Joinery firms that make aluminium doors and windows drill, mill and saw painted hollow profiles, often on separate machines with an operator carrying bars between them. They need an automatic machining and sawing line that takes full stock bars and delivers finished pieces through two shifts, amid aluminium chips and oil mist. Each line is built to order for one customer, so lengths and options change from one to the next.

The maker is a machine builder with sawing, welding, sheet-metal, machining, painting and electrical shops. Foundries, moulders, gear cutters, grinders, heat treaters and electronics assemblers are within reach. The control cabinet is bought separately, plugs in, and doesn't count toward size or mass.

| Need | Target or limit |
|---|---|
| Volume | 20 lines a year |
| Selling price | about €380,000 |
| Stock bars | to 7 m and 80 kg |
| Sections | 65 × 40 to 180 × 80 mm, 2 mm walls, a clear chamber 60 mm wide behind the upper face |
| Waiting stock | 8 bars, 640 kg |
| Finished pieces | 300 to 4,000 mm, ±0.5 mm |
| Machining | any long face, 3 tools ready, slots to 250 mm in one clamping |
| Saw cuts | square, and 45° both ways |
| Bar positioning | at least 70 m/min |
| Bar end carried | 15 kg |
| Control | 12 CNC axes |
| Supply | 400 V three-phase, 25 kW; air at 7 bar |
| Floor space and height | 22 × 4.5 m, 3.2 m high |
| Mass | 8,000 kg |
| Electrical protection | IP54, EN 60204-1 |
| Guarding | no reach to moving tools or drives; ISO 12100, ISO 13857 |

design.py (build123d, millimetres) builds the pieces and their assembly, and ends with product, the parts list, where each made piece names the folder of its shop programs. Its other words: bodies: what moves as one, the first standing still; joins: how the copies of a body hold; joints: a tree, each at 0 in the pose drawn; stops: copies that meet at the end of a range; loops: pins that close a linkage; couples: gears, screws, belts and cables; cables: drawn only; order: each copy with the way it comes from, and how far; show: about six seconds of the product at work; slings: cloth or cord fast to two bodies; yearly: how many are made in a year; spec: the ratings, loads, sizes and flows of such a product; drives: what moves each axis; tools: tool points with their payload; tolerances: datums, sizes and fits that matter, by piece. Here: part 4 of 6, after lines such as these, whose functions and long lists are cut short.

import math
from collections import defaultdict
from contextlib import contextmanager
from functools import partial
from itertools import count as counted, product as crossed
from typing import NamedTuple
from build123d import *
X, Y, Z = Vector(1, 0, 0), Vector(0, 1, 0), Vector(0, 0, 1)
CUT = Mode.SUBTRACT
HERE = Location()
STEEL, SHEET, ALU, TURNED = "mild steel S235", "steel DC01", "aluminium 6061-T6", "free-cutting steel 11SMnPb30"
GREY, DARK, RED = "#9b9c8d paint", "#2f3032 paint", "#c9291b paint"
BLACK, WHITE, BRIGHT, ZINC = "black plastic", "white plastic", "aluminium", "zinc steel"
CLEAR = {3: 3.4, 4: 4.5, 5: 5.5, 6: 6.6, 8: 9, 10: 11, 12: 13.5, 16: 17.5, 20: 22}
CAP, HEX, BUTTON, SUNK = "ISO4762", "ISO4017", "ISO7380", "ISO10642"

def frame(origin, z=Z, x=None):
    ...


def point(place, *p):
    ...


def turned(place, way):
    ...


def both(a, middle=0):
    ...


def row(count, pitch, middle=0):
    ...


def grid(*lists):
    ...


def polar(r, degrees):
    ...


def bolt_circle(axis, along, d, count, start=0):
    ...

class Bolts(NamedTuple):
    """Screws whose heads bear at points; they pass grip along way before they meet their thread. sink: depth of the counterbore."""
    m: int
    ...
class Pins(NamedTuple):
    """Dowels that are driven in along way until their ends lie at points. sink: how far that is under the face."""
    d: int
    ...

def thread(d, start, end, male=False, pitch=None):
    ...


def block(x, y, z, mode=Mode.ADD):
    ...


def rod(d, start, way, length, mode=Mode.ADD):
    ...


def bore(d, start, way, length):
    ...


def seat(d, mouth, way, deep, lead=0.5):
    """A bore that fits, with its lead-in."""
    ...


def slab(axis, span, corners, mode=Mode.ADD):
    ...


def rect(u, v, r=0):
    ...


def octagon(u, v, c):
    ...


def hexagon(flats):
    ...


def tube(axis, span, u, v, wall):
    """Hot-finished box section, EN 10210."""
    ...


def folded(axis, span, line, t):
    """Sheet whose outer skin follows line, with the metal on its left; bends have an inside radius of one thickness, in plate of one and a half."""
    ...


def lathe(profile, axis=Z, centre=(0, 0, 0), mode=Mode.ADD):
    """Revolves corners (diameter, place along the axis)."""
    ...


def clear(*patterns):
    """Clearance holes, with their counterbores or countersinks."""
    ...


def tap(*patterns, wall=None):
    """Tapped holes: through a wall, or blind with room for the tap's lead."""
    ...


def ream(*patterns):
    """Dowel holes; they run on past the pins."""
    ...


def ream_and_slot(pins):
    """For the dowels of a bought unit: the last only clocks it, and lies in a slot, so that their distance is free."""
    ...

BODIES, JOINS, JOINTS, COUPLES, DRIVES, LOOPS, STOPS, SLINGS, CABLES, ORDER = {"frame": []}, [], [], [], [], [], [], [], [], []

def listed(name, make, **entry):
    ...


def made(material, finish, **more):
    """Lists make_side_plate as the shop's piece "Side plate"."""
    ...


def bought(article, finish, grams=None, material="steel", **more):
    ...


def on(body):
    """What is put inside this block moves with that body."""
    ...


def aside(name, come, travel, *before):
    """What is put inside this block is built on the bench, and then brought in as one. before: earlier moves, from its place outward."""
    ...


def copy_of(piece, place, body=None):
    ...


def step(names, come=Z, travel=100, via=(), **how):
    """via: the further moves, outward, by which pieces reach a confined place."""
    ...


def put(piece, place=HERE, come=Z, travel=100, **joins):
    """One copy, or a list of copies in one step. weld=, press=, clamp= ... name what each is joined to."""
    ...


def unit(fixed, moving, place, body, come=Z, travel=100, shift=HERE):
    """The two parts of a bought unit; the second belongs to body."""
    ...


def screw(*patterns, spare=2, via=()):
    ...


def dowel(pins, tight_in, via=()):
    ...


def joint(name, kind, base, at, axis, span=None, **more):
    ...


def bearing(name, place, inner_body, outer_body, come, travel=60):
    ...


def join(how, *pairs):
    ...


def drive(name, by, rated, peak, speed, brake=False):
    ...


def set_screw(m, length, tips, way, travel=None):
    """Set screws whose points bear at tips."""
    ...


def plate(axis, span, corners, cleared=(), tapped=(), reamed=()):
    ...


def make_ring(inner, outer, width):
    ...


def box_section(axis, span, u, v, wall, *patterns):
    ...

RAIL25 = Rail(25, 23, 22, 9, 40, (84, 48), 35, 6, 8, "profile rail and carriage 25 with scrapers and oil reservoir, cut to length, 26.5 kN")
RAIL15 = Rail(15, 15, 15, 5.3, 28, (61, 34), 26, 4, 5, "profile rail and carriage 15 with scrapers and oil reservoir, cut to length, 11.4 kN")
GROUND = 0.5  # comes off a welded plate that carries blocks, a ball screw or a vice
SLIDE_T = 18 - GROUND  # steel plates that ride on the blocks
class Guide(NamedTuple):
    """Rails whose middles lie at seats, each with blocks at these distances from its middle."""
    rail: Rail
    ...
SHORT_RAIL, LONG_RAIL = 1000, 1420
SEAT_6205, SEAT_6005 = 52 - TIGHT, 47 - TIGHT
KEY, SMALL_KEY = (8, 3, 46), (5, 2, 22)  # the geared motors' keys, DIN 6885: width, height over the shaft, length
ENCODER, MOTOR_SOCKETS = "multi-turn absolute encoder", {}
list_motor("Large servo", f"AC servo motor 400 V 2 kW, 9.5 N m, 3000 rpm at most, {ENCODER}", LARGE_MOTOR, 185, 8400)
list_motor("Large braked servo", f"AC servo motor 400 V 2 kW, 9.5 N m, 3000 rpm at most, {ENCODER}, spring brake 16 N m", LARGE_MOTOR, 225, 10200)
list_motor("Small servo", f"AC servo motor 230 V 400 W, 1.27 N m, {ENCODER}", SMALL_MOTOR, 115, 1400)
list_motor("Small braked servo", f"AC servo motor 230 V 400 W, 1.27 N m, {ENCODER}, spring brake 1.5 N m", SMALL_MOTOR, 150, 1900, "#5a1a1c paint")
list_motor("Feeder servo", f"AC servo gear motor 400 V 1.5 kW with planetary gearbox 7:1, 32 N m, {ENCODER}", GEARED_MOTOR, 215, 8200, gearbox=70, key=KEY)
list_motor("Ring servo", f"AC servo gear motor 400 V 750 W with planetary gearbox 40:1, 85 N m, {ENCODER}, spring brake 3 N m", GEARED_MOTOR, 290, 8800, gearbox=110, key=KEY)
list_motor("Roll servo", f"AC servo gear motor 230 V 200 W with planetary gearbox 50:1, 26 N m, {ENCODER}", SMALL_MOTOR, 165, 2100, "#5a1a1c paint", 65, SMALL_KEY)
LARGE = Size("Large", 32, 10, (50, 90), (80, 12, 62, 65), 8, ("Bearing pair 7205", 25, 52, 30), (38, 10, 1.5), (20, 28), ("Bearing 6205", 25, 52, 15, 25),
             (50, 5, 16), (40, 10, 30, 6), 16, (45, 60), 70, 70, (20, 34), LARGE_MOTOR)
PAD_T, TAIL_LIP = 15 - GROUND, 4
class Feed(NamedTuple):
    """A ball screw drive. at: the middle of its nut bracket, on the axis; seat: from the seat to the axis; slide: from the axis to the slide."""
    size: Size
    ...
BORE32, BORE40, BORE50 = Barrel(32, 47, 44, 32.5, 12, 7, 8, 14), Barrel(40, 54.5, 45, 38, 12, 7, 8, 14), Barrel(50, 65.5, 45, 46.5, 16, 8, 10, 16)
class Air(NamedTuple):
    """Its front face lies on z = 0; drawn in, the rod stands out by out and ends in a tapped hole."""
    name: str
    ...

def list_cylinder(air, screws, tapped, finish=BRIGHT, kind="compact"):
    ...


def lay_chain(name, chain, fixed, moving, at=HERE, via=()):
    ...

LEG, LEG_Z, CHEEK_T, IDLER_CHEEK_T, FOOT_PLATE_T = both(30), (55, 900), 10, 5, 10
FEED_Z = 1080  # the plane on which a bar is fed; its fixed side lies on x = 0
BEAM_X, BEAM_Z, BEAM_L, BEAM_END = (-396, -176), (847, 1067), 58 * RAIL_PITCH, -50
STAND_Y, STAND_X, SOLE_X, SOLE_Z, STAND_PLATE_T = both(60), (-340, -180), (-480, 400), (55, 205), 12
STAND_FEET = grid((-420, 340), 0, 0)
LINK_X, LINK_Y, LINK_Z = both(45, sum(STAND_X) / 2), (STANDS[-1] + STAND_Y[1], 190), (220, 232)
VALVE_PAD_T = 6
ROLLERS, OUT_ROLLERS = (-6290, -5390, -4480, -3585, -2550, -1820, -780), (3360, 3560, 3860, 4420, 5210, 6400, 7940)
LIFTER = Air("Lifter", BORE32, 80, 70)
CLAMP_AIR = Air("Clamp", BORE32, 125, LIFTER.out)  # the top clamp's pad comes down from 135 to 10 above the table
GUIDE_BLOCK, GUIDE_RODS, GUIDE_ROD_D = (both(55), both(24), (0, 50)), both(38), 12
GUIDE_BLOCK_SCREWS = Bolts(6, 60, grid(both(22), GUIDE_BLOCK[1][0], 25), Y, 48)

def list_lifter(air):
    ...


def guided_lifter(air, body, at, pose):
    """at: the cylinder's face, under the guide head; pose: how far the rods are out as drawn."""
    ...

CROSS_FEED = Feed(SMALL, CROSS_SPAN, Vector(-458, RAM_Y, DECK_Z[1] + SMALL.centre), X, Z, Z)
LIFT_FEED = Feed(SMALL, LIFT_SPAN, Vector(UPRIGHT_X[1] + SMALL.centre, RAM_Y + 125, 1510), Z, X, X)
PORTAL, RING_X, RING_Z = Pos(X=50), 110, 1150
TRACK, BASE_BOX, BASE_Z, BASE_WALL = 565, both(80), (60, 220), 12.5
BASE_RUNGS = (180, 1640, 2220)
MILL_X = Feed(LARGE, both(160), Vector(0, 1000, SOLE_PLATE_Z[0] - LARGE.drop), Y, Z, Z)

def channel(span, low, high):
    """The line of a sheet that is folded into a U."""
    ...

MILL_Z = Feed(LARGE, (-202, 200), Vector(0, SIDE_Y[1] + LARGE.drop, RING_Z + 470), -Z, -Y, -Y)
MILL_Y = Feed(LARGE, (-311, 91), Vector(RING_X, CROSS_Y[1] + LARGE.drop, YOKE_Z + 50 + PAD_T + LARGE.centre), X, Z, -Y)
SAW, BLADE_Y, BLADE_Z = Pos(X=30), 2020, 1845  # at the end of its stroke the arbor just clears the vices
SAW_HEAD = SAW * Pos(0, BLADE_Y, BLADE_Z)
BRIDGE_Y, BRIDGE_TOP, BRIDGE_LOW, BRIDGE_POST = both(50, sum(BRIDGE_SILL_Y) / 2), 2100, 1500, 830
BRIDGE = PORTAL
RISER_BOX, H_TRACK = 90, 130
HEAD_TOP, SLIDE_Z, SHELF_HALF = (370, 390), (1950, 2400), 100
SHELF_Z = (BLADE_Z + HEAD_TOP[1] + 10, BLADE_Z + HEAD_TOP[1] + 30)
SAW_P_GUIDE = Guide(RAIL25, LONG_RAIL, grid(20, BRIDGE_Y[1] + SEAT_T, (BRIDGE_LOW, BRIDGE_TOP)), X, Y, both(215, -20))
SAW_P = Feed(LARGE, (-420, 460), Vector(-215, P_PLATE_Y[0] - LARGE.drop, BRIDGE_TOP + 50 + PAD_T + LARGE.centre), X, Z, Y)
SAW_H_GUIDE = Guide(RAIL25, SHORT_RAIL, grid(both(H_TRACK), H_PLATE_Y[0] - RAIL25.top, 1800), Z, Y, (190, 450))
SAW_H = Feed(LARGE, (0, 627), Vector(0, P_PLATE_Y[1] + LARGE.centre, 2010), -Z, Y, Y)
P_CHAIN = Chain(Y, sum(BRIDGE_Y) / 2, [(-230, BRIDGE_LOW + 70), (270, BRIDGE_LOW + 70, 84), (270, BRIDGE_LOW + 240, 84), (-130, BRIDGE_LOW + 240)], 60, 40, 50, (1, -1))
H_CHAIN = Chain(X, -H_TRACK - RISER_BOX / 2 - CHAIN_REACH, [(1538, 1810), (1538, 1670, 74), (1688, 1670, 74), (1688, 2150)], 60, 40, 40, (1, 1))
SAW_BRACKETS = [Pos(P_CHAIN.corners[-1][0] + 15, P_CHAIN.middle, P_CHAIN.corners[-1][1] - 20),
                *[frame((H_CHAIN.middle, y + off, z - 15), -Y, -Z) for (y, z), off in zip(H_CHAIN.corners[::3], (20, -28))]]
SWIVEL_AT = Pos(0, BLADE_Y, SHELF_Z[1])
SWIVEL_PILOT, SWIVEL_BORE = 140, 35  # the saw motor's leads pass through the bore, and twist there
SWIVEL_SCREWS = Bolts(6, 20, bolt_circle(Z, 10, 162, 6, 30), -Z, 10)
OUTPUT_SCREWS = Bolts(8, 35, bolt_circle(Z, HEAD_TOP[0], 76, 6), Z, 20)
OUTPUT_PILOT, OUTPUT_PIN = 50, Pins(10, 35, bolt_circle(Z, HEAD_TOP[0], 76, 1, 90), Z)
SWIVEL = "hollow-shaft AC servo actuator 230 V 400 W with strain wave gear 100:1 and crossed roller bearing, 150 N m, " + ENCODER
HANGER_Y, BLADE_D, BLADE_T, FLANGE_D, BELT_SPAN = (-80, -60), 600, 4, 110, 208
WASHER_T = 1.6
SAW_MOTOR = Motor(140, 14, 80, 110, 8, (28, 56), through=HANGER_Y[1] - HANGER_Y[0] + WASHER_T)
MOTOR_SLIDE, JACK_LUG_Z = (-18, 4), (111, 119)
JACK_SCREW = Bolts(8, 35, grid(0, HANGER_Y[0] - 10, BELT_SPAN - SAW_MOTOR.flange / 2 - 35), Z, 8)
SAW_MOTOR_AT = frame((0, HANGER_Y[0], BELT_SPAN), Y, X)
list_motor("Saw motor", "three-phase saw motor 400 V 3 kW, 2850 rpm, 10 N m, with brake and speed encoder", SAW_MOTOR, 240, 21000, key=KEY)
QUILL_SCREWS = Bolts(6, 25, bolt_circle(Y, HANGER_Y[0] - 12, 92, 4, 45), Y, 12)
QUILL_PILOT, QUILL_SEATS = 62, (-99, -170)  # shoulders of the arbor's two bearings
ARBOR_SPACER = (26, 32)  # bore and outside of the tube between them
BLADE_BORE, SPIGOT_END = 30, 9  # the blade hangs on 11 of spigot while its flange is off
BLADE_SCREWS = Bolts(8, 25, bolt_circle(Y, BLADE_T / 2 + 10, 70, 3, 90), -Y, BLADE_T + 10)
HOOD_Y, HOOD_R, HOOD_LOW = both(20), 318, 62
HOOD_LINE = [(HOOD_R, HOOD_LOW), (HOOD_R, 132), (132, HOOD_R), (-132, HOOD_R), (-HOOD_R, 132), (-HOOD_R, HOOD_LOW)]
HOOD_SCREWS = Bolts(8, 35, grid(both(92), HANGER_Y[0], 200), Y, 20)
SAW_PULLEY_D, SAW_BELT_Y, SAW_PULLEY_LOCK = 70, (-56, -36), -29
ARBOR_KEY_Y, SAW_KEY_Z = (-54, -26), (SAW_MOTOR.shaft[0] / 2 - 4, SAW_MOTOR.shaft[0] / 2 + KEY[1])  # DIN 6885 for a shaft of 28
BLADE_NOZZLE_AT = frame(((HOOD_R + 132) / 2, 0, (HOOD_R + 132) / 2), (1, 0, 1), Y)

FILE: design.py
MOTOR_SOCKETS["Swivel servo case"] = grid(85, 0, (55, 80))


@bought(SWIVEL, BLACK, 4500, "aluminium")
def make_swivel_servo_case():
    with BuildPart() as part:
        lathe([(100.2, -18), (SWIVEL_PILOT - 0.1, -18), (SWIVEL_PILOT - 0.1, 0), (175, 0), (175, 10), (146, 10), (146, 95), (44.2, 95), (44.2, 20), (100.2, 20)])
        rod(18, MOTOR_SOCKETS["Swivel servo case"], -X, 20)
        clear(SWIVEL_SCREWS)
    return part.part


@bought(SWIVEL, "bright steel", 2000, threads=OUTPUT_SCREWS.at(Pos(Z=BLADE_Z - SHELF_Z[1])).threads(18))
def make_swivel_output_flange():
    with BuildPart() as part:
        lathe([(SWIVEL_BORE, -36), (OUTPUT_PILOT - 0.03, -36), (OUTPUT_PILOT - 0.03, -30), (100, -30), (100, 19.9), (44, 19.9), (44, 97), (SWIVEL_BORE, 97)])
        bore(8, bolt_circle(Z, -30, 76, 6), Z, 18)
        ream(OUTPUT_PIN.at(Pos(Z=BLADE_Z - SHELF_Z[1])))
    return part.part


@made(STEEL, GREY)
def make_saw_head_top():
    with BuildPart() as part:
        slab(Z, HEAD_TOP, [(-110, HANGER_Y[0]), (110, HANGER_Y[0]), (110, -40), (55, 58, 20), (-55, 58, 20), (-110, -40)])
        seat(OUTPUT_PILOT, (0, 0, HEAD_TOP[1]), -Z, 20)
        ream_and_slot(OUTPUT_PIN)
        clear(OUTPUT_SCREWS)
    return part.part

@made(STEEL, GREY)
def make_saw_hanger():
    with BuildPart() as part:
        slab(Y, HANGER_Y, [(-56, -56, 45), (56, -56, 45), (110, 130), (110, HEAD_TOP[0]), (-110, HEAD_TOP[0]), (-110, 130)])
        seat(QUILL_PILOT, (0, HANGER_Y[0], 0), Y, 20)
        slab(Y, HANGER_Y, rect(both(24), (HEAD_TOP[0] - 45, HEAD_TOP[1]), 12), CUT)  # for the motor's leads
        for p, d in ((SAW_MOTOR_AT.position, SAW_MOTOR.pilot + 0.2), *[(p, CLEAR[SAW_MOTOR.m]) for p in SAW_MOTOR.screws().at(SAW_MOTOR_AT).points]):
            slab(Y, HANGER_Y, rect(both(d / 2, p.X), (p.Z + MOTOR_SLIDE[0] - d / 2, p.Z + MOTOR_SLIDE[1] + d / 2), d / 2), CUT)
        clear(HOOD_SCREWS)
        tap(QUILL_SCREWS, wall=20)
    return part.part


@made(STEEL, GREY)
def make_jack_lug():
    return plate(Z, JACK_LUG_Z, rect(both(20), (HANGER_Y[0] - 22, HANGER_Y[0])), tapped=[JACK_SCREW])


listed("Washer M8", partial(make_ring, 8.4, 16, WASHER_T), bought="ISO7089 M8")


@made("steel C45", "blackened steel")
def make_arbor_quill():
    y, (a, b) = HANGER_Y[0], QUILL_SEATS
    with BuildPart() as part:
        lathe([(53, y + 5), (QUILL_PILOT - 1, y + 5), (QUILL_PILOT - 0.04, y + 4.5), (QUILL_PILOT - 0.04, y),
               (FLANGE_D, y), (FLANGE_D, y - 12), (72, y - 12), (72, b - 17), (70, b - 18), (53, b - 18), (SEAT_6205, b - 17.5), (SEAT_6205, b),
               (44, b), (44, a), (SEAT_6205, a), (SEAT_6205, y + 4.5)], Y)
        clear(QUILL_SCREWS)
    return part.part


@made("alloy steel 42CrMo4", "bright steel", threads=[thread(25, (0, QUILL_SEATS[1] - 29, 0), (0, QUILL_SEATS[1] - 13, 0), True, 1.5)])
def make_saw_arbor():
    face, (a, b) = -BLADE_T / 2, QUILL_SEATS
    with BuildPart() as part:
        lathe([(0, SPIGOT_END), (BLADE_BORE - 2, SPIGOT_END), (BLADE_BORE - 0.04, SPIGOT_END - 1), (BLADE_BORE - 0.04, face),
               (FLANGE_D, face), (FLANGE_D, face - 12), (40, face - 12), (40, -24), (28, -24), (28, a + 15), (25, a + 15), (25, b - 28), (23, b - 29), (0, b - 29)], Y)
        slab(Z, SAW_KEY_Z, rect(both(KEY[0] / 2), ARBOR_KEY_Y, KEY[0] / 2), CUT)
        tap(BLADE_SCREWS, wall=12)
    return part.part


@made(STEEL, "bright steel")
def make_arbor_spacer():
    """The lock nut clamps both inner rings against it, so that its force doesn't pass the balls."""
    with BuildPart() as part:
        lathe(rect(ARBOR_SPACER, QUILL_SEATS[::-1]), Y)
    return part.part


@bought("round-ended parallel key DIN6885 A 8 x 7 x 28, steel C45", "bright steel", 12)
def make_arbor_key():
    return plate(Z, SAW_KEY_Z, rect(both(KEY[0] / 2), ARBOR_KEY_Y, KEY[0] / 2))


@made("steel C45", "bright steel")
def make_blade_flange():
    y = BLADE_T / 2
    with BuildPart() as part:
        lathe([(BLADE_BORE, y), (FLANGE_D, y), (FLANGE_D, y + 5), (FLANGE_D - 10, y + 10), (BLADE_BORE, y + 10)], Y)
        clear(BLADE_SCREWS)
    return part.part


@bought("carbide-tipped saw blade 600 x 4 x 30, 96 teeth, for aluminium", "bright steel", 8200)
def make_saw_blade():
    """Its lowest teeth run toward the vices' fences."""
    with BuildPart() as part:
        slab(Y, both(BLADE_T / 2), [polar(r, (k + part_of) * 3.75) for k in range(96) for r, part_of in ((BLADE_D / 2, 0), (BLADE_D / 2 - 12, 0.85))])
        bore(BLADE_BORE, (0, -BLADE_T, 0), Y, 2 * BLADE_T)
        clear(BLADE_SCREWS)
    return part.part


@bought("timing pulley HTD 8M, 28 teeth, 20 mm belt, bore 28 with keyway", "blackened steel", 620, threads=[thread(6, (0, SAW_PULLEY_LOCK, 25), (0, SAW_PULLEY_LOCK, SAW_KEY_Z[1] + 0.3))])
def make_saw_pulley():
    d, (a, b) = SAW_PULLEY_D, SAW_BELT_Y
    with BuildPart() as part:
        lathe([(28, a - 2), (d + 8, a - 2), (d + 8, a - 0.5), (d, a - 0.5), (d, b + 0.5), (d + 8, b + 0.5), (d + 8, b + 2), (50, b + 2), (50, -24), (28, -24)], Y)
        block(both(KEY[0] / 2 + 0.02), (a - 2, -24), (0, SAW_KEY_Z[1] + 0.3), CUT)
        bore(6, (0, SAW_PULLEY_LOCK, 0), Z, 25)
    return part.part


@bought("timing belt HTD 8M, 20 wide, endless, 640 long", "black rubber", 75, "rubber CR")
def make_saw_belt():
    with BuildPart() as part:
        for r, mode in ((SAW_PULLEY_D / 2 + 3, Mode.ADD), (SAW_PULLEY_D / 2, CUT)):
            slab(Y, SAW_BELT_Y, rect(both(r), (-r, BELT_SPAN + r), r), mode)
    return part.part


@made(SHEET, "#d9b521 paint")
def make_hood_band():
    with BuildPart() as part:
        folded(Y, both(HOOD_Y[1] - 2), HOOD_LINE, 2)
        bore(CLEAR[6], BLADE_NOZZLE_AT.position, turned(BLADE_NOZZLE_AT, -Z), 2)
    return part.part


@bought("oil mist nozzle, bulkhead M6, push-in fitting 4", "brass", 15, "brass", threads=[thread(6, (0, 0, 0), (0, 0, -10), True)])
def make_blade_nozzle():
    with BuildPart() as part:
        rod(6, (0, 0, 0), -Z, 10)
        slab(Z, (0, 16), hexagon(12))
        bore(1.5, (0, 0, -10), Z, 26)
    return part.part


@made(SHEET, "#d9b521 paint")
def make_hood_side():
    return plate(Y, (HOOD_Y[0], HOOD_Y[0] + 2), [HOOD_LINE[0], *[(*p, 4) for p in HOOD_LINE[1:-1]], HOOD_LINE[-1]])


@made(STEEL, "#d9b521 paint")
def make_hood_boss():
    with BuildPart() as part:
        lathe(rect((0, 20), (HANGER_Y[1], HOOD_Y[0])), Y)
        tap(HOOD_SCREWS._replace(points=grid(0, HANGER_Y[0], 0)))
    return part.part


SCRAP_X, SCRAP_LINE = both(630), [(1760, 480), (1830, BASE_Z[1]), (2050, BASE_Z[1]), (2120, 480)]  # it is drawn out through the wide door


@made(SHEET, GREY)
def make_scrap_tray():
    with BuildPart() as part:
        folded(X, SCRAP_X, SCRAP_LINE, 2)
    return part.part


@made(SHEET, GREY)
def make_scrap_tray_end():
    (a, top), (b, _) = SCRAP_LINE[::3]
    with BuildPart() as part:
        slab(X, both(1), [(*p, 4) for p in SCRAP_LINE])
        slab(X, both(1), rect(both(55, (a + b) / 2), both(15, top - 40), 15), CUT)  # grip
    return part.part


def lay_trays(sides):
    with aside("scrap tray", X, 1400):
        tray = put("Scrap tray", PORTAL)
        for x, out in zip(both(SCRAP_X[1] + 1), (-X, X)):
            put("Scrap tray end", PORTAL * Pos(X=x), out, 20, weld=tray)
    step([pan := copy_of("Chip pan", PORTAL)], path=[[0, 0, 30], [1200, 0, 0]])
    join("rests", (pan, "Chip deck-1"), *[(tray, side) for side in sides])


def build_bridge(sill):
    posts = put("Bridge post", [BRIDGE * Pos(X=x) for x in both(BRIDGE_POST)], weld=sill)
    beams = [put(piece, BRIDGE, Y, 150, weld=posts) for piece in ("Lower bridge beam", "Upper bridge beam")]
    for place, beam in zip(SAW_P_GUIDE.places(), beams):
        put("Long rail seat", SAW * place, Y, weld=beam)
    SAW_P.pads(beams[1], SAW)


def build_saw():
    at = SAW
    SAW_P_GUIDE.fit("saw P", at, seat_piece="Long rail seat")
    SAW_P.fit("saw P", 1500, 417, at)
    with on("saw P"):
        with aside("saw cross slide", Y, 100):
            back = put("Saw cross plate", at)
            risers = put("Riser tube", [at * place for place in SAW_H_GUIDE.places()], Y, weld=back)
            for place, riser in zip(SAW_H_GUIDE.places(), risers):
                put("Short rail seat", at * place, Y, weld=riser)
            put("Saw chain bracket", at * SAW_BRACKETS[0], -Y, weld=back)
            put("Saw chain bracket", at * SAW_BRACKETS[1], -X, weld=risers[0])
        screw(SAW_P_GUIDE.bolts(SLIDE_T).at(at), SAW_P.bolts(SLIDE_T).at(at))
        SAW_H_GUIDE.fit("saw H", at, seat_piece="Short rail seat")
        SAW_H.fit("saw H", 3000, 333, at, brake=True)
    with on("saw H"):
        with aside("saw slide", Y, 100):
            slide = put("Saw slide plate", at)
            shelf = put("Swivel shelf", at, Y, weld=slide)
            put("Shelf gusset", [at * Pos(X=x) for x in both(SHELF_HALF - 6)], weld=[shelf, slide])
            put("Saw chain bracket", at * SAW_BRACKETS[2], -X, weld=slide)
        screw(SAW_H_GUIDE.bolts(SLIDE_T).at(at), SAW_H.bolts(SLIDE_T).at(at))
        lay_chain("Bridge chain", P_CHAIN, "frame", "saw P", at, (Z * 50, -X * 300, Y * 700))
        lay_chain("Stroke chain", H_CHAIN, "saw P", "saw H", at)
        build_saw_head(at, SAW_HEAD)


def build_saw_head(at, head):
    swivel = unit("Swivel servo case", "Swivel output flange", at * SWIVEL_AT, "saw swivel")
    screw(SWIVEL_SCREWS.at(at * SWIVEL_AT))
    joint("saw swivel", "hinge", "saw H", (at * SWIVEL_AT).position, Z, (-48, 245))
    drive("saw swivel", swivel, 150, 400, 60)
    with on("saw swivel"):
        with aside("saw head", -Z, 50):
            top = put("Saw head top", head)
            put("Jack lug", head, -Y, 20, weld=put("Saw hanger", head, -Z, weld=top))
            screw(JACK_SCREW.at(head))
            with aside("quill", -Y, 50):
                quill = put("Arbor quill", head)
                front = bearing("Bearing 6205", head * frame((0, QUILL_SEATS[0], 0), Y), "blade", "saw swivel", Y)
                with on("blade"):
                    put("Arbor spacer", head, -Y)
                rear = bearing("Bearing 6205", head * frame((0, QUILL_SEATS[1], 0), -Y), "blade", "saw swivel", -Y)
            screw(QUILL_SCREWS.at(head))
            motor = unit("Saw motor case", "Saw motor shaft", head * SAW_MOTOR_AT, "saw motor", -Y, 70, Rot(Z=-90))
            bolts = SAW_MOTOR.screws().at(head * SAW_MOTOR_AT)
            put("Washer M8", [frame(p, -Y) for p in bolts.points], Y, 10)
            screw(bolts)
        screw(OUTPUT_SCREWS.at(head))
        dowel(OUTPUT_PIN.at(head), swivel[1])
    with on("saw motor"):
        driver = put("Saw pulley", head * Pos(Z=BELT_SPAN), Y, 50)
        set_screw(6, 8, [point(head, 0, SAW_PULLEY_LOCK, BELT_SPAN + SAW_KEY_Z[1])], -Z)
    with on("blade"):
        with aside("arbor", Y, 220):
            arbor = put("Saw arbor", head)
            put("Arbor key", head, Z, 60)
            driven = put("Saw pulley", head, -Y, 200)
            set_screw(6, 8, [point(head, 0, SAW_PULLEY_LOCK, SAW_KEY_Z[1])], -Z)
        put("Large lock nut", head * frame((0, QUILL_SEATS[1] - 15, 0), -Y), -Y, 30)
    join("press", *[pair for rings in (front, rear) for pair in zip(rings, (arbor, quill))])
    with on("saw swivel"):
        strap = copy_of("Saw belt", head)
        step([strap], in_place="wound")
        with aside("hood", Y, 80):
            band = put("Hood band", head)
            side = put("Hood side", head, -Y, 20, weld=band)
            put("Hood side", head * Pos(Y=2 * HOOD_Y[1] - 2), Y, 20, weld=band)
            put("Hood boss", [head * Pos(p.X, 0, p.Z) for p in HOOD_SCREWS.points], -Y, weld=side)
            nozzle = head * BLADE_NOZZLE_AT
            put("Blade nozzle", nozzle, turned(nozzle, Z), 15)
            put("Nut M6", nozzle * frame((0, 0, -2), -Z), turned(nozzle, -Z), 12)
        screw(HOOD_SCREWS.at(head))
    with on("blade"):
        step([copy_of("Saw blade", head)], path=[[0, SPIGOT_END + 3, 0], [0, 0, -380]])
        put("Blade flange", head, Y, 30)
        screw(BLADE_SCREWS.at(head))
    joint("saw motor", "hinge", "saw swivel", point(head, 0, HANGER_Y[0], BELT_SPAN), Y)
    joint("blade", "hinge", "saw swivel", point(head, 0, QUILL_SEATS[0], 0), Y)
    COUPLES.append({"follows": "blade", "drive": "saw motor", "between": [driven, driver], "belt": strap})
    drive("saw motor", motor, 10, 25, 17100, True)


# ================================================================ vices
# Drawn about the corner between table and fixed jaw; the moving jaw is drawn open by JAW_OPEN. The second vice stands beyond the ring motor's reach.
VICE_YS, VICE_X, VICE_Y, VICE_DEEP, VICE_SLOT, JAW_OPEN, VICE_PAD = (160, 1305, 1790), (-10, 330), both(60), 90, (26, 69), 100, 10
LEAD_IN = 4  # the bar's front end rides over these chamfers
VICE_AIR = Air("Vice", BORE40, 200, 60, checked=True)
VICE_AIR_AT = frame((VICE_X[0] - 20, 0, -24), X, Y)
VICE_AIR_SCREWS = Bolts(6, 25, VICE_AIR.corners(15), -Z, 15, sink=5)
list_cylinder(VICE_AIR, VICE_AIR_SCREWS, True)
JAW_BACK = JAW_OPEN + VICE_PAD
VICE_GUIDE = Guide(RAIL15, 300, grid(165, 0, -VICE_SLOT[1]), X, Z, (JAW_BACK + 50 - 165,))
VICE_BOLTS = Bolts(8, 35, grid((45, 285), both(43), 23 - VICE_DEEP), -Z, 23, sink=VICE_DEEP - 23)
VICE_PINS = Pins(10, 35, (Vector(15, -18, -VICE_SLOT[1]), Vector(310, 18, -VICE_SLOT[1])), -Z)  # reamed once the four fences are in line
FENCE_SCREWS = Bolts(8, 35, grid(VICE_X[0] - 20, both(43), (-20, -70)), X, 20)
JAW_ROD_SCREW = Bolts(8, 80, grid(JAW_BACK + 70, 0, -24), -X, 70, HEX)
PAD_SCREWS = Bolts(5, 20, grid(0, both(36), 48), -X, VICE_PAD, SUNK)
JAW_PAD = Pos(X=JAW_OPEN) * Rot(Z=180)
CLAMP_POST_SCREWS = Bolts(8, 25, grid(VICE_X[0] - 28, both(20), 70), X, 8)
list_lifter(CLAMP_AIR)
CLAMP_AT = frame((30, 0, 225), -Z, -Y)
CLAMP_PAD_SCREWS = Bolts(6, 20, grid(GUIDE_RODS, 0, LIFTER.out + 12), -Z, 12, sink=8)
VICE_SEAT_Z = FEED_Z - VICE_DEEP - PAD_T
POST_X = both(60, 160)
PHOTOCELL, PHOTOCELL_AT = (20, 32, 11), frame((VICE_X[0], VICE_Y[0], 6), -Y, X)
PHOTOCELL_PLUG = Vector(-6, -27, PHOTOCELL[2] / 2)
PHOTOCELL_SCREWS = Bolts(4, 16, grid(-14, both(12), PHOTOCELL[2]), -Z, PHOTOCELL[2])


@made(ALU, BRIGHT)
def make_vice_body():
    with BuildPart() as part:
        block(VICE_X, VICE_Y, (-VICE_DEEP, 0))
        chamfer(part.edges().filter_by(Axis.X).group_by(Axis.Z)[-1], LEAD_IN)
        block(VICE_X, both(VICE_SLOT[0]), (-VICE_SLOT[1], 0), CUT)
        clear(VICE_BOLTS)
        ream(VICE_PINS)
        tap(FENCE_SCREWS, VICE_GUIDE.screws())
    return part.part


@made(STEEL, "blackened steel")
def make_vice_fence():
    with BuildPart() as part:
        slab(X, (VICE_X[0] - 20, VICE_X[0]), rect(VICE_Y, (-VICE_DEEP, 100), 4))
        bore(VICE_AIR.barrel.rod + 4, VICE_AIR_AT.position, X, 20)
        clear(FENCE_SCREWS, VICE_AIR_SCREWS.at(VICE_AIR_AT))
        tap(PAD_SCREWS, CLAMP_POST_SCREWS, wall=20)
        tap(PHOTOCELL_SCREWS.at(PHOTOCELL_AT))
    return part.part


@bought("laser photoelectric sensor 11 x 32 x 20 with background suppression, 300 mm, PNP 24 V, IP67", BLACK, 13, "ABS")
def make_photocell():
    deep, high, wide = PHOTOCELL
    with BuildPart() as part:
        slab(Z, (0, wide), rect((-deep, 0), both(high / 2), 0.8))
        rod(8, PHOTOCELL_PLUG, Y, 12)
        clear(PHOTOCELL_SCREWS)
    return part.part


@made(ALU, BRIGHT)
def make_vice_slide():
    foot = RAIL15.top - VICE_SLOT[1]
    with BuildPart() as part:
        slab(Y, both(VICE_SLOT[0] - 3), [(JAW_BACK, foot), (JAW_BACK + JAW_ROD_SCREW.grip, foot), (JAW_BACK + JAW_ROD_SCREW.grip, 0), (JAW_BACK + 25, 0, 7), (JAW_BACK + 25, 96), (JAW_BACK, 96)])
        clear(VICE_GUIDE.bolts(-foot), JAW_ROD_SCREW)
        tap(SLIDE_PAD_SCREWS.at(JAW_PAD), wall=25)
    return part.part


SLIDE_PAD_SCREWS = PAD_SCREWS._replace(points=grid(0, 0, (26, 72)))


@made("acetal (POM)", WHITE)
def make_vice_pad():
    with BuildPart() as part:
        block((-VICE_PAD, 0), both(55), (1, 96))
        chamfer(part.edges().filter_by(Axis.Z).group_by(Axis.X)[-1], LEAD_IN)
        clear(PAD_SCREWS, SLIDE_PAD_SCREWS)
    return part.part


@made(STEEL, GREY)
def make_vice_seat():
    return plate(Z, (-VICE_DEEP - PAD_T, -VICE_DEEP), rect(VICE_X, both(66), 5), tapped=[VICE_BOLTS], reamed=[VICE_PINS])


@made(STEEL, GREY)
def make_infeed_vice_post():
    return box_section(Z, (BASE_Z[1], VICE_SEAT_Z), POST_X, both(50, VICE_YS[0] + 6), 8)


@made(STEEL, GREY)
def make_vice_beam_post():
    return box_section(Z, (BASE_Z[1], VICE_SEAT_Z - 120), POST_X, both(60, BASE_RUNGS[1]), 8)


@made(STEEL, GREY)
def make_vice_beam():
    return box_section(Y, (VICE_YS[1] - 55, VICE_YS[2] + 55), POST_X, (VICE_SEAT_Z - 120, VICE_SEAT_Z), 8)


@made(STEEL, GREY)
def make_clamp_post():
    x, face = VICE_X[0] - 20, CLAMP_AT.position.X - GUIDE_BLOCK[1][1]
    with BuildPart() as part:
        folded(Y, both(45), [(x, 50), (x, 108), (face, 168), (face, 228)], 8)
        clear(CLAMP_POST_SCREWS)
        tap(GUIDE_BLOCK_SCREWS.at(CLAMP_AT), wall=8)
    return part.part


@made("acetal (POM)", WHITE)
def make_clamp_pad():
    return plate(Z, (LIFTER.out, LIFTER.out + 20), rect(both(50), both(22), 5), [CLAMP_PAD_SCREWS])


def build_vice(name, at, way_in=(Z, 120)):
    with aside(name, *way_in):
        dowel(VICE_PINS.at(at), put("Vice body", at))
        VICE_GUIDE.fit(name, at)
        with on(name):
            put("Vice slide", at)
            screw(VICE_GUIDE.bolts(VICE_SLOT[1] - RAIL15.top).at(at))
        with aside(f"{name} cylinder", -X, 170):
            put("Vice fence", at)
            VICE_AIR.fit(name, at * VICE_AIR_AT, JAW_BACK - VICE_AIR_AT.position.X - VICE_AIR.out, travel=170)
            screw(VICE_AIR_SCREWS.at(at * VICE_AIR_AT))
        screw(FENCE_SCREWS.at(at))
        put("Vice pad", at, X, 20)
        screw(PAD_SCREWS.at(at))
        with on(name):
            screw(JAW_ROD_SCREW.at(at))
            put("Vice pad", at * JAW_PAD, -X, 20)
            screw(SLIDE_PAD_SCREWS.at(at * JAW_PAD))
    screw(VICE_BOLTS.at(at))


def build_top_clamp(at):
    put("Clamp post", at, -X, 60)
    screw(CLAMP_POST_SCREWS.at(at))
    guided_lifter(CLAMP_AIR, "top clamp", at * CLAMP_AT, 0)
    with on("top clamp"):
        put("Clamp pad", at * CLAMP_AT, Y, 110)
        screw(CLAMP_PAD_SCREWS.at(at * CLAMP_AT))


# ================================================================ outfeed vice axis, fence and ejector
B_Y, B_X, B_TRACK, B_PLATE_Z = 2170, 160, 230, (900, 900 + SLIDE_T)
B_GUIDE = Guide(RAIL25, SHORT_RAIL, grid(both(B_TRACK, B_X), B_Y + 395, B_PLATE_Z[0] - RAIL25.top), Y, Z, both(60, -395))
B_FEED = Feed(LARGE, (-790, 0), Vector(B_X, B_Y + 100, B_PLATE_Z[0] - LARGE.drop), -Y, Z, Z)
B_BED_Z, B_BED_X, B_POST_Y = (B_FEED.at.Z - LARGE.centre - 20 + GROUND, B_FEED.at.Z - LARGE.centre), both(B_TRACK + 50, B_X), 3020
FENCE_Y, FENCE_X, FENCE_POSTS, FENCE_TOP = (3315, 8900), (BEAM_X[1] - 60, BEAM_X[1]), (3740, 6150, 8600), 1300
# A table bridges the way from the outfeed vice to the first rollers; its post also holds the cover over the vice's ball screw.
TABLE_X, TABLE_Y, TABLE_Z, TABLE_POST = (-10, 215), (3030, 3215), (FEED_Z - 25, FEED_Z), ((43, 93), (3112, 3162))
TABLE_SCREWS = Bolts(6, 25, grid(*[both(15, sum(span) / 2) for span in TABLE_POST], FEED_Z - 8), -Z, 17, sink=8)
SCREW_COVER_Z = (B_PLATE_Z[1] + 5, B_PLATE_Z[1] + 45)
SCREW_COVER_BOLTS = Bolts(6, 60, grid(TABLE_POST[0][0], both(12, sum(TABLE_POST[1]) / 2), SCREW_COVER_Z[0] + 16), X, 52, nut=True)
B_CLAMP = frame((B_X - B_TRACK - RISER_BOX / 2, B_Y + 395, B_BED_Z[1] + RISER_BOX / 2), -X, Z)  # the vice's hose hangs from here, at the middle of its stroke
EJECTOR_Y, EJECTOR_Z, EJECTOR_X, EJECTOR_POSE, EJECTOR_STROKE = (2440, 3540), (1420, 1500), 30, 2590, 800
EJECTOR_SCREWS = Bolts(6, 60, grid(both(25, EJECTOR_X), (EJECTOR_Y[0] + 25, EJECTOR_Y[1] - 25), EJECTOR_Z[0] + 30), Z, 50, sink=30)
# The paddle is drawn raised, so that the bar passes under it; it drops behind the piece that the outfeed vice has drawn out.
DROP_X, DROP_FACE, DROP_STROKE, DROP_RODS, BRACKET_T, PADDLE_T = (100, 148), 1397, 150, both(39, EJECTOR_POSE), 8, 6
DROP_AT, PADDLE_Z = Vector(sum(DROP_X) / 2, EJECTOR_POSE, DROP_FACE), DROP_FACE - 22
PADDLE_FACE = TABLE_Y[1] + 10 - EJECTOR_STROKE  # it leaves the piece's tail past the table, over the first belt
BRACKET_SCREWS = Bolts(6, 20, grid(both(22, EJECTOR_X), both(45, EJECTOR_POSE), EJECTOR_Z[0] - 24 - BRACKET_T), Z, BRACKET_T)
DROP_SCREWS = Bolts(6, 60, grid(DROP_X[1], both(22, EJECTOR_POSE), (DROP_FACE + 40, DROP_FACE + 120)), -X, DROP_X[1] - DROP_X[0])
PADDLE_SCREWS = Bolts(8, 16, grid(DROP_AT.X, (EJECTOR_POSE - 20, EJECTOR_POSE + 20), PADDLE_Z - PADDLE_T), Z, PADDLE_T, HEX)
GUIDED = f"guided air cylinder 32 x {DROP_STROKE} with two rods 20, tool plate and two position sensors"
RODLESS = "rodless air cylinder 40 x 800 with guided carriage and two position sensors"


@made(STEEL, GREY)
def make_inner_vice_bed():
    return plate(Z, B_BED_Z, rect(B_BED_X, both(80, BASE_RUNGS[2]), 8), tapped=B_FEED.screws()[1:])


@made(STEEL, GREY)
def make_outer_vice_bed():
    (a, b), (c, d) = B_BED_X, both(65, B_X)
    return plate(Z, B_BED_Z, [(a, 2945, 8), (b, 2945, 8), (b, 3070, 8), (d, 3110), (d, 3250, 8), (c, 3250, 8), (c, 3168), (TABLE_POST[0][0] - 10, 3168, 8), (a, 3070, 8)], tapped=B_FEED.screws()[:1])


@made(STEEL, GREY)
def make_inner_bed_post():
    return box_section(Z, (BASE_Z[1], B_BED_Z[0]), both(60, B_X), both(60, BASE_RUNGS[2]), 8)


@made(STEEL, GREY)
def make_outer_bed_post():
    return box_section(Z, (SOLE_Z[0], B_BED_Z[0]), both(35, B_X), both(35, B_POST_Y), 4)


@made(STEEL, GREY)
def make_table_post():
    with BuildPart() as part:
        block(*TABLE_POST, (B_BED_Z[1], TABLE_Z[0]))
        clear(SCREW_COVER_BOLTS)
        tap(TABLE_SCREWS)
    return part.part


@made("acetal (POM)", BLACK)
def make_outfeed_table():
    with BuildPart() as part:
        block(TABLE_X, TABLE_Y, TABLE_Z)
        chamfer(part.edges().filter_by(Axis.X).group_by(Axis.Z)[-1], LEAD_IN)
        clear(TABLE_SCREWS)
    return part.part


@made(SHEET, GREY)
def make_screw_cover():
    """It passes between the vice carriage's ribs."""
    x = TABLE_POST[0][1]
    with BuildPart() as part:
        folded(Y, (B_Y - 10, TABLE_POST[1][1]), channel((2 * B_X - x, x), *SCREW_COVER_Z[::-1]), 2)
        clear(SCREW_COVER_BOLTS)
    return part.part


@made(STEEL, GREY)
def make_vice_carriage_plate():
    return plate(Z, B_PLATE_Z, rect(both(B_TRACK + 40, B_X), (B_Y - 100, B_Y + 145), 10), [B_GUIDE.bolts(SLIDE_T), B_FEED.bolts(SLIDE_T)])


@made(STEEL, GREY)
def make_vice_carriage_rib():
    return plate(X, both(10), rect(both(55, B_Y), (B_PLATE_Z[1], VICE_SEAT_Z)))


@made(STEEL, GREY)
def make_fence_beam():
    return box_section(Y, FENCE_Y, FENCE_X, (-120, 0), 5)


@made(STEEL, GREY)
def make_fence_post():
    return box_section(Z, (SOLE_Z[1], FENCE_TOP), LEG, LEG, 5)


@made(STEEL, GREY)
def make_ejector_beam():
    with BuildPart() as part:
        tube(Y, (2402, EJECTOR_Y[1]), both(50, EJECTOR_X), (EJECTOR_Z[1], EJECTOR_Z[1] + 60), 6)
        tap(EJECTOR_SCREWS, wall=6)
    return part.part


@bought(RODLESS, BRIGHT, 6200, "aluminium")
def make_ejector_cylinder():
    a, b = EJECTOR_Y
    with BuildPart() as part:
        slab(Y, EJECTOR_Y, octagon(both(38, EJECTOR_X), (EJECTOR_Z[0] + 2, EJECTOR_Z[1] - 2), 6))
        for y in ((a, a + 50), (b - 50, b)):
            block(both(40, EJECTOR_X), y, EJECTOR_Z)
        bore(40, (EJECTOR_X, EJECTOR_POSE - 70, sum(EJECTOR_Z) / 2), Y, EJECTOR_STROKE + 140)
        block(both(4.1, EJECTOR_X), (a + 80, b - 80), (EJECTOR_Z[0], sum(EJECTOR_Z) / 2), CUT)
        clear(EJECTOR_SCREWS)
        bore(8, EJECTOR_SCREWS.points, Z, EJECTOR_SCREWS.grip)
    return part.part


@bought(RODLESS, BRIGHT, 900, "aluminium", threads=BRACKET_SCREWS.threads(14))
def make_ejector_carriage():
    with BuildPart() as part:
        rod(39.9, (EJECTOR_X, EJECTOR_POSE - 70, sum(EJECTOR_Z) / 2), Y, 140)
        block(both(4, EJECTOR_X), both(60, EJECTOR_POSE), (EJECTOR_Z[0] - 5, sum(EJECTOR_Z) / 2))
        block(both(38, EJECTOR_X), both(70, EJECTOR_POSE), (EJECTOR_Z[0] - 24, EJECTOR_Z[0] - 1))
        tap(BRACKET_SCREWS, wall=14)
    return part.part


@made(STEEL, DARK)
def make_ejector_bracket():
    z = EJECTOR_Z[0] - 24 - BRACKET_T
    with BuildPart() as part:
        folded(Y, both(65, EJECTOR_POSE), [(EJECTOR_X - 40, z), (DROP_X[0], z), (DROP_X[0], DROP_FACE + 140)], BRACKET_T)
        clear(BRACKET_SCREWS)
        tap(DROP_SCREWS, wall=BRACKET_T)
    return part.part


@bought(GUIDED, BRIGHT, 2700, "aluminium")
def make_paddle_cylinder():
    with BuildPart() as part:
        slab(Z, (DROP_FACE, DROP_FACE + DROP_STROKE + 45), rect(DROP_X, both(56, EJECTOR_POSE), 3))
        bore(20.1, grid(DROP_AT.X, DROP_RODS, DROP_FACE), Z, DROP_STROKE + 45)
        bore(12.1, DROP_AT, Z, 20)
        bore(32, DROP_AT + Z * 15, Z, DROP_STROKE + 10)
        clear(DROP_SCREWS)
    return part.part


@bought(GUIDED, "chrome", 1500, threads=PADDLE_SCREWS.threads(12))
def make_paddle_rods():
    with BuildPart() as part:
        slab(Z, (PADDLE_Z, PADDLE_Z + 12), rect(both(22, DROP_AT.X), both(55, EJECTOR_POSE), 3))
        rod(20, grid(DROP_AT.X, DROP_RODS, PADDLE_Z), Z, DROP_STROKE + 90)
        lathe([(0, -15), (12, -15), (12, DROP_STROKE + 15), (31.9, DROP_STROKE + 15), (31.9, DROP_STROKE + 25), (0, DROP_STROKE + 25)], Z, DROP_AT)
        tap(PADDLE_SCREWS, wall=12)
    return part.part


@made(STEEL, DARK)
def make_ejector_paddle():
    y, low, x = PADDLE_FACE - PADDLE_T, FEED_Z + 10 + DROP_STROKE, (EJECTOR_X - 25, DROP_X[1])
    with BuildPart() as part:
        folded(X, x, [(EJECTOR_POSE + 45, PADDLE_Z), (y, PADDLE_Z), (y, low)], PADDLE_T)
        slab(Y, both(10, y), [(x[1], low), (x[1], PADDLE_Z - 38), (EJECTOR_X + 60, PADDLE_Z - 38, 10), (EJECTOR_X + 25, low + 60), (EJECTOR_X + 25, low)], CUT)
        clear(PADDLE_SCREWS)
    return part.part


def build_vice_frames(rungs):
    stand = lambda y, under: put("Vice seat", Pos(0, y, FEED_Z), weld=under)
    stand(VICE_YS[0], put("Infeed vice post", weld=rungs[0]))
    beam = put("Vice beam", weld=put("Vice beam post", weld=rungs[1]))
    for y in VICE_YS[1:]:
        stand(y, beam)
    inner = put("Inner vice bed", weld=put("Inner bed post", weld=rungs[2]))
    tubes = put("Riser tube", B_GUIDE.places(), weld=inner)
    for place, under in zip(B_GUIDE.places(), tubes):
        put("Short rail seat", place, weld=under)
    put("Cable clamp", B_CLAMP, -X, weld=tubes[0])
    outer = put("Outer vice bed", come=-Z, weld=tubes)
    put("Table post", weld=outer)
    post = put("Outer bed post", come=-Z, weld=outer)
    put("Foot pad", Pos(B_X, B_POST_Y), -Z, weld=post)


def build_vices():
    for k, y in enumerate(VICE_YS):
        build_vice(f"vice {k + 1}", Pos(0, y, FEED_Z), (Z, 20, -Y * 53) if k == 1 else (Z, 120))  # the second goes in between portal and bridge
    first = Pos(0, VICE_YS[0], FEED_Z)
    build_top_clamp(first)
    put("Photocell", first * PHOTOCELL_AT, -Y, 20)
    screw(PHOTOCELL_SCREWS.at(first * PHOTOCELL_AT))
    B_GUIDE.fit("outfeed B", seat_piece="Short rail seat")
    B_FEED.fit("outfeed B", 800, 500)
    with on("outfeed B"):
        with aside("vice carriage", Z, 100):
            ribs = put("Vice carriage rib", [Pos(X=x) for x in both(80, B_X)], weld=put("Vice carriage plate"))
            put("Vice seat", Pos(0, B_Y, FEED_Z), weld=ribs)
        screw(B_GUIDE.bolts(SLIDE_T), B_FEED.bolts(SLIDE_T))
        build_vice("vice 4", Pos(0, B_Y, FEED_Z))
    put("Screw cover", come=Y, travel=1050)
    screw(SCREW_COVER_BOLTS)
    put("Outfeed table")
    screw(TABLE_SCREWS)


def build_fence():
    places = [Pos(FENCE_X[0] - LEG[1], y) for y in FENCE_POSTS]
    with aside("outfeed fence", Z, 100):
        posts = put("Fence post", places)
        low = put("Fence beam", Pos(Z=965), X, weld=posts)
        put("Fence beam", Pos(Z=FENCE_TOP), X, weld=posts)
        put("Bracket pad", [Pos(Y=y) for y in OUT_ROLLERS], X, weld=low)
        for y, post in zip(FENCE_POSTS, posts):
            feet = [Pos(p + Y * y) for p in STAND_FEET]
            put("Foot pad", feet, -Z, weld=put("Stand sole", Pos(Y=y), -Z, weld=post))
            put("Machine foot", feet, -Z)


def build_ejector():
    pair = unit("Ejector cylinder", "Ejector carriage", HERE, "ejector", -Z, 50)
    screw(EJECTOR_SCREWS, via=(-Z * 60, Y * 1200))
    with on("ejector"):
        put("Ejector bracket", come=-Z, travel=30)
        screw(BRACKET_SCREWS)
        drop = unit("Paddle cylinder", "Paddle rods", HERE, "paddle", X, 70)
        screw(DROP_SCREWS)
    with on("paddle"):
        put("Ejector paddle", come=-Z, travel=30)
        screw(PADDLE_SCREWS)
    joint("paddle", "slide", "ejector", DROP_AT, -Z, (0, DROP_STROKE))
    drive("paddle", drop, 410, 410, 300)
    joint("ejector", "slide", "frame", (EJECTOR_X, EJECTOR_POSE, sum(EJECTOR_Z) / 2), Y, (0, EJECTOR_STROKE))
    drive("ejector", pair, 750, 750, 500)


# ================================================================ cabin
CABIN_X, CABIN_Y, CABIN_Z, POST, RAIL_BOX, SKIN, PANE_T = (-1330, 1040), (0, 2400), (55, 2480), 150, 70, 3, 6
CABIN_WALL, RAIL_WALL, INSET, LINING = 4, 5, 6, 40  # the panels stand back behind the posts' round corners
CHAMFER, FRONT_X = 110, (CABIN_X[0] + POST, 850)
SIDE_SPAN, REAR_X = (POST, CABIN_Y[1] - POST), (CABIN_X[0] + POST, CABIN_X[1] - POST)
TOP_RAIL_Z, SILL_Z, KICK_Z = (CABIN_Z[1] - RAIL_BOX, CABIN_Z[1]), (1315, 1345), (CABIN_Z[0], CABIN_Z[0] + RAIL_BOX)
FRONT_SKIN, LEFT_SKIN, REAR_SKIN = (INSET, INSET + SKIN), (CABIN_X[0] + INSET, CABIN_X[0] + INSET + SKIN), (CABIN_Y[1] - INSET - SKIN, CABIN_Y[1] - INSET)
FRONT_RAIL_Y, LEFT_RAIL_X, RIGHT_RAIL_X = (FRONT_SKIN[1], FRONT_SKIN[1] + RAIL_BOX), (LEFT_SKIN[1], LEFT_SKIN[1] + RAIL_BOX), (CABIN_X[1] - RAIL_BOX, CABIN_X[1])
SQUARE_POSTS = (Vector(CABIN_X[0] + POST / 2, POST / 2), *grid((CABIN_X[0] + POST / 2, CABIN_X[1] - POST / 2), CABIN_Y[1] - POST / 2, 0))
CORNER_FOOT, MIDDLE_POST_Y = Vector(930, 90), (860, 1270)
INFEED_HOLE, OUTFEED_HOLE = ((-122, 250), (950, SILL_Z[0])), ((-330, 480), 1500)
EJECTOR_RAIL = (CABIN_Y[1], CABIN_Y[1] + 100), (EJECTOR_Z[1] + 60, EJECTOR_Z[1] + 160)
ROOF_BOX_X, ROOF_BOX_Y, ROOF_BOX_TOP = (-1064, 978), (600, 1330), 2670
PANE_Z = (SILL_Z[0], CABIN_Z[1] - 20)
PANE_ROWS = (sum(SILL_Z) / 2, sum(TOP_RAIL_Z) / 2)
PANE_SLOT, PANE_PLAY = 6, 2  # each screw's slot points at the pane's middle, so that the pane can grow
FRONT_PANE_SCREWS = Bolts(5, 12, grid(row(3, 950, sum(FRONT_X) / 2), FRONT_RAIL_Y[1] + PANE_T, PANE_ROWS), -Y, PANE_T, BUTTON)
LEFT_PANE_SCREWS = Bolts(5, 12, grid(LEFT_RAIL_X[1] + PANE_T, row(3, 980, sum(SIDE_SPAN) / 2), PANE_ROWS), -X, PANE_T, BUTTON)

DOOR_YS, DOOR_Z, DOOR_BOX = ((POST + 5, MIDDLE_POST_Y[0] - 5), (MIDDLE_POST_Y[1] + 5, SIDE_SPAN[1] - 5)), (KICK_Z[1] + 5, TOP_RAIL_Z[0] - 5), 40
DOOR_X, HINGE_X, HINGE_ZS, DOOR_SWING = (CABIN_X[1] - DOOR_BOX, CABIN_X[1]), CABIN_X[1] + 9, (480, 2050), 100
STILE_SCREWS = Bolts(5, 12, grid(DOOR_X[0] - PANE_T, DOOR_BOX / 2, (300, 1265, 2230)), X, PANE_T, BUTTON)
HANDLE_SCREWS = Bolts(5, 16, grid(DOOR_X[1] + 8, DOOR_BOX / 2, both(70, 1180)), -X, 8)
INTERLOCK_Y, TARGET_Z = 57, (DOOR_Z[1] - 70, DOOR_Z[1] - 2)
TARGET_SCREWS = Bolts(5, 20, grid(DOOR_X[0] - PANE_T, DOOR_BOX / 2, both(20, sum(TARGET_Z) / 2)), X, PANE_T, SUNK)
INTERLOCK_SCREWS = Bolts(4, 60, grid(RIGHT_RAIL_X[0] + 12, both(40, INTERLOCK_Y), TOP_RAIL_Z[0] - 48), Z, 48)
BEACON_AT = Pos(sum(RIGHT_RAIL_X) / 2, 2000, CABIN_Z[1] + SKIN)
BEACON_SCREWS = Bolts(4, 16, grid(0, both(24), 6), -Z, 6 + SKIN)
HATCH_Y, HATCH_Z, HATCH_LAP, HATCH_GAP, HATCH_PITCH = (1490, 2130), (220, 890), 30, 60, 520  # before the junction box; the cabinet's leads pass under it
HATCH_SCREWS = Bolts(5, 12, grid(LEFT_SKIN[0] - SKIN, both((HATCH_Y[1] - HATCH_Y[0] - HATCH_LAP) / 2, sum(HATCH_Y) / 2), both(HATCH_PITCH / 2, sum(HATCH_Z) / 2)), X, 2 * SKIN, BUTTON)
SEAM_Z = both(2, 880)  # between the front panel and its skirt
VENT_AT, VENT_D = Vector(LEFT_SKIN[0], 2185, 1100), 80  # the mist extractor's hose goes on here
# A bay shuts in the outfeed vice and the ejector's way up to the first belt. Its mouth is nowhere 180 both wide and high, and lies 850 from the blade at any mitre.
BAY_X, BAY_Y, BAY_Z = (-345, 540), (REAR_SKIN[1], BLADE_Y + BLADE_D / 2 + 850), (CABIN_Z[0], 1680)
BAY_SPLIT, BAY_COVER_T = 110, 4
BAY_MOUTH = (((90, 230), (735, 900)), ((-14, 222), (TABLE_Z[0] - 4, FEED_Z + 140)), ((-14, 164), (FEED_Z + 140, 1625)), ((-23, BAY_SPLIT), (1497, 1563)))  # vice drive, piece, paddle, beam
BAY_STRIP_XS, BAY_STRIP_ZS = (BAY_X[0] + HATCH_LAP / 2, BAY_X[1] - HATCH_LAP / 2), both(470, sum(BAY_Z) / 2)
BAY_SCREWS = Bolts(5, 12, grid(BAY_STRIP_XS, BAY_Y[1] + BAY_COVER_T, tuple(z for middle in BAY_STRIP_ZS for z in both(HATCH_PITCH / 2, middle))), -Y, BAY_COVER_T, BUTTON)
# The air unit and the mist lubricator hang outside the left wall, where they are shut off, drained and filled
AIR_UNIT_AT, LUBRICATOR_AT = [frame((LEFT_SKIN[0] - VALVE_PAD_T, y, 1100), -X, -Y) for y in (1680, 1960)]
LAMP_AT = Pos(-190, 300, CABIN_Z[1])
LAMP_SCREWS = Bolts(6, 16, grid(both(200), 38, SKIN), -Z, SKIN + 4, nut=True)


@made(STEEL, GREY)
def make_cabin_post():
    return box_section(Z, CABIN_Z, both(POST / 2), both(POST / 2), CABIN_WALL)


@made(STEEL, GREY)
def make_cabin_foot_plate():
    with BuildPart() as part:
        slab(Z, (CABIN_Z[0] - FOOT_PLATE_T, CABIN_Z[0]), rect(both(POST / 2), both(POST / 2), 6))
        bore(12, (0, 0, 0), Z, CABIN_Z[0])
    return part.part


CORNER_LINE = [(FRONT_X[1], 90), (FRONT_X[1], 0), (CABIN_X[1] - CHAMFER, 0), (CABIN_X[1], CHAMFER), (CABIN_X[1], POST), (RIGHT_RAIL_X[0] - 5, POST)]


@made(STEEL, GREY)
def make_corner_post():
    with BuildPart() as part:
        folded(Z, CABIN_Z, CORNER_LINE, 3)
    return part.part


@made(STEEL, GREY)
def make_corner_foot_plate():
    with BuildPart() as part:
        slab(Z, (CABIN_Z[0] - FOOT_PLATE_T, CABIN_Z[0]), [(*p, 6) for p in (*CORNER_LINE[1:-1], (FRONT_X[1], POST))])
        bore(12, CORNER_FOOT, Z, CABIN_Z[0])
    return part.part


@made(STEEL, GREY)
def make_middle_post():
    (a, b), (inner, outer) = MIDDLE_POST_Y, RIGHT_RAIL_X
    with BuildPart() as part:
        folded(Z, (KICK_Z[1], TOP_RAIL_Z[0]), [(inner + 8, a), (outer, a), (outer, b), (inner + 8, b)], 3)
    return part.part


def cabin_rail(axis, span, across, z, *patterns, way=None):
    with BuildPart() as part:
        tube(axis, span, across, z, RAIL_WALL)
        tap(*[b._replace(points=tuple(p for p in b.points if z[0] - 60 < p.Z < z[1] + 20)) for b in patterns], wall=RAIL_WALL)
        if way:
            bore(14, way, Z, RAIL_BOX)
            bore(COLUMN_HOLE, way, -X, RAIL_BOX)
    return part.part


@made(STEEL, GREY)
def make_front_top_rail():
    return cabin_rail(X, FRONT_X, FRONT_RAIL_Y, TOP_RAIL_Z, FRONT_PANE_SCREWS)


@made(STEEL, GREY)
def make_front_sill():
    return cabin_rail(X, FRONT_X, FRONT_RAIL_Y, SILL_Z, FRONT_PANE_SCREWS)


@made(STEEL, GREY)
def make_left_rail():
    return cabin_rail(Y, SIDE_SPAN, LEFT_RAIL_X, TOP_RAIL_Z, LEFT_PANE_SCREWS)


@made(STEEL, GREY)
def make_right_top_rail():
    return cabin_rail(Y, SIDE_SPAN, RIGHT_RAIL_X, TOP_RAIL_Z, BEACON_SCREWS.at(BEACON_AT), INTERLOCK_SCREWS.at(*[Pos(Y=y[0]) for y in DOOR_YS]), way=BEACON_AT.position - Z * (SKIN + RAIL_BOX / 2))


@made(STEEL, GREY)
def make_kick_rail():
    return cabin_rail(Y, SIDE_SPAN, RIGHT_RAIL_X, KICK_Z)


@made(STEEL, GREY)
def make_rear_rail():
    return cabin_rail(X, REAR_X, (REAR_SKIN[0] - RAIL_BOX, REAR_SKIN[0]), TOP_RAIL_Z)


@made(STEEL, GREY)
def make_ejector_rail():
    return cabin_rail(X, (CABIN_X[0] + 40, CABIN_X[1] - 40), *EJECTOR_RAIL)


@made(SHEET, GREY)
def make_front_panel():
    with BuildPart() as part:
        slab(Y, FRONT_SKIN, rect(FRONT_X, (SEAM_Z[1], SILL_Z[1] - 4)))
        slab(Y, FRONT_SKIN, rect(*INFEED_HOLE, 6), CUT)
    return part.part


def front_wall(y, x, z):
    with BuildPart() as part:
        slab(Y, y, rect(x, z))
        slab(Y, y, rect((LINK_X[0] - 8, LINK_X[1] + 8), (LINK_Z[0] - 8, LINK_Z[1] + 8), 4), CUT)
    return part.part


@made(SHEET, GREY)
def make_front_skirt():
    return front_wall(FRONT_SKIN, FRONT_X, (KICK_Z[0], SEAM_Z[0]))


@made(SHEET, GREY)
def make_left_panel():
    with BuildPart() as part:
        slab(X, LEFT_SKIN, rect(SIDE_SPAN, (KICK_Z[0], SILL_Z[1])))
        slab(X, LEFT_SKIN, rect((HATCH_Y[0] + HATCH_LAP, HATCH_Y[1] - HATCH_LAP), (HATCH_Z[0] - HATCH_GAP, HATCH_Z[1] - HATCH_LAP), 20), CUT)
        for y in row(4, 14, VENT_AT.Y):
            slab(X, LEFT_SKIN, rect(both(5, y), both(26, VENT_AT.Z), 4), CUT)
        clear(HATCH_SCREWS)
    return part.part


@made(STEEL, GREY)
def make_extraction_spigot():
    return make_ring(VENT_D - 4, VENT_D, 60)


@made(SHEET, GREY)
def make_hatch():
    return plate(X, (LEFT_SKIN[0] - SKIN, LEFT_SKIN[0]), rect(HATCH_Y, HATCH_Z, 8), [HATCH_SCREWS])


@made(STEEL, GREY)
def make_hatch_strip():
    return plate(X, (LEFT_SKIN[1], LEFT_SKIN[1] + 6), rect((HATCH_Y[0], HATCH_Y[0] + HATCH_LAP), HATCH_Z), tapped=[HATCH_SCREWS])


def rear_wall(y, high):
    ((a, b), top), low = OUTFEED_HOLE, KICK_Z[0]
    return plate(Y, y, [(REAR_X[0], low), (a, low), (a, top, 10), (b, top, 10), (b, low), (REAR_X[1], low), (REAR_X[1], high), (REAR_X[0], high)])


@made(SHEET, GREY)
def make_rear_panel():
    return rear_wall(REAR_SKIN, CABIN_Z[1] - 8)


@made(SHEET, GREY)
def make_bay_side():
    with BuildPart() as part:
        slab(X, (0, SKIN), rect(BAY_Y, BAY_Z))
        slab(X, (0, SKIN), rect((BAY_Y[0], EJECTOR_RAIL[0][1]), EJECTOR_RAIL[1]), CUT)
    return part.part


@made(SHEET, GREY)
def make_bay_roof():
    return plate(Z, (BAY_Z[1], BAY_Z[1] + SKIN), rect((BAY_X[0] - SKIN, BAY_X[1] + SKIN), BAY_Y))


def bay_cover(x):
    y = (BAY_Y[1], BAY_Y[1] + BAY_COVER_T)
    with BuildPart() as part:
        slab(Y, y, rect(x, (BAY_Z[0], BAY_Z[1] + SKIN), 3))
        for across, high in BAY_MOUTH:
            slab(Y, y, rect(across, high), CUT)
        clear(BAY_SCREWS)
    return part.part


@made(STEEL, GREY)
def make_left_bay_cover():
    return bay_cover((BAY_X[0] - SKIN, BAY_SPLIT - 1))


@made(STEEL, GREY)
def make_right_bay_cover():
    return bay_cover((BAY_SPLIT + 1, BAY_X[1] + SKIN))


def close_bay():
    put("Left bay cover", come=-X, travel=200)
    put("Right bay cover", come=X, travel=200)
    screw(BAY_SCREWS)


LINING_MAT = f"acoustic foam mat {LINING}, oil-tight skin, self-adhesive, cut to size"


@bought(LINING_MAT, "#26272a plastic", 6500, "foam")
def make_rear_lining():
    return rear_wall((REAR_SKIN[0] - LINING, REAR_SKIN[0]), TOP_RAIL_Z[0] - 2)


@bought(LINING_MAT, "#26272a plastic", 2100, "foam")
def make_left_lining():
    return plate(X, (LEFT_SKIN[1], LEFT_SKIN[1] + LINING), rect((SIDE_SPAN[0] + 5, HATCH_Y[0] - 5), (300, 1290)))


@bought(LINING_MAT, "#26272a plastic", 2600, "foam")
def make_front_lining():
    return front_wall((FRONT_SKIN[1], FRONT_SKIN[1] + LINING), (FRONT_X[0] + 5, FRONT_X[1] - 5), (KICK_Z[1], INFEED_HOLE[1][0] - 10))


@made(SHEET, GREY)
def make_roof():
    (a, b), z = CABIN_X, (CABIN_Z[1], CABIN_Z[1] + SKIN)
    with BuildPart() as part:
        slab(Z, z, [(a, 0, 6), (b - CHAMFER, 0, 6), (b, CHAMFER, 6), (b, CABIN_Y[1], 6), (a, CABIN_Y[1], 6)])
        slab(Z, z, rect((ROOF_BOX_X[0] + 40, ROOF_BOX_X[1] - 40), (ROOF_BOX_Y[0] + 40, ROOF_BOX_Y[1] - 40), 20), CUT)
        bore(14, BEACON_AT.position, -Z, SKIN)
        clear(BEACON_SCREWS.at(BEACON_AT), LAMP_SCREWS.at(LAMP_AT))
    return part.part


ROOF_BOX_LINE = [(ROOF_BOX_Y[1], CABIN_Z[1] + SKIN), (ROOF_BOX_Y[1], ROOF_BOX_TOP), (ROOF_BOX_Y[0], ROOF_BOX_TOP), (ROOF_BOX_Y[0], CABIN_Z[1] + SKIN)]
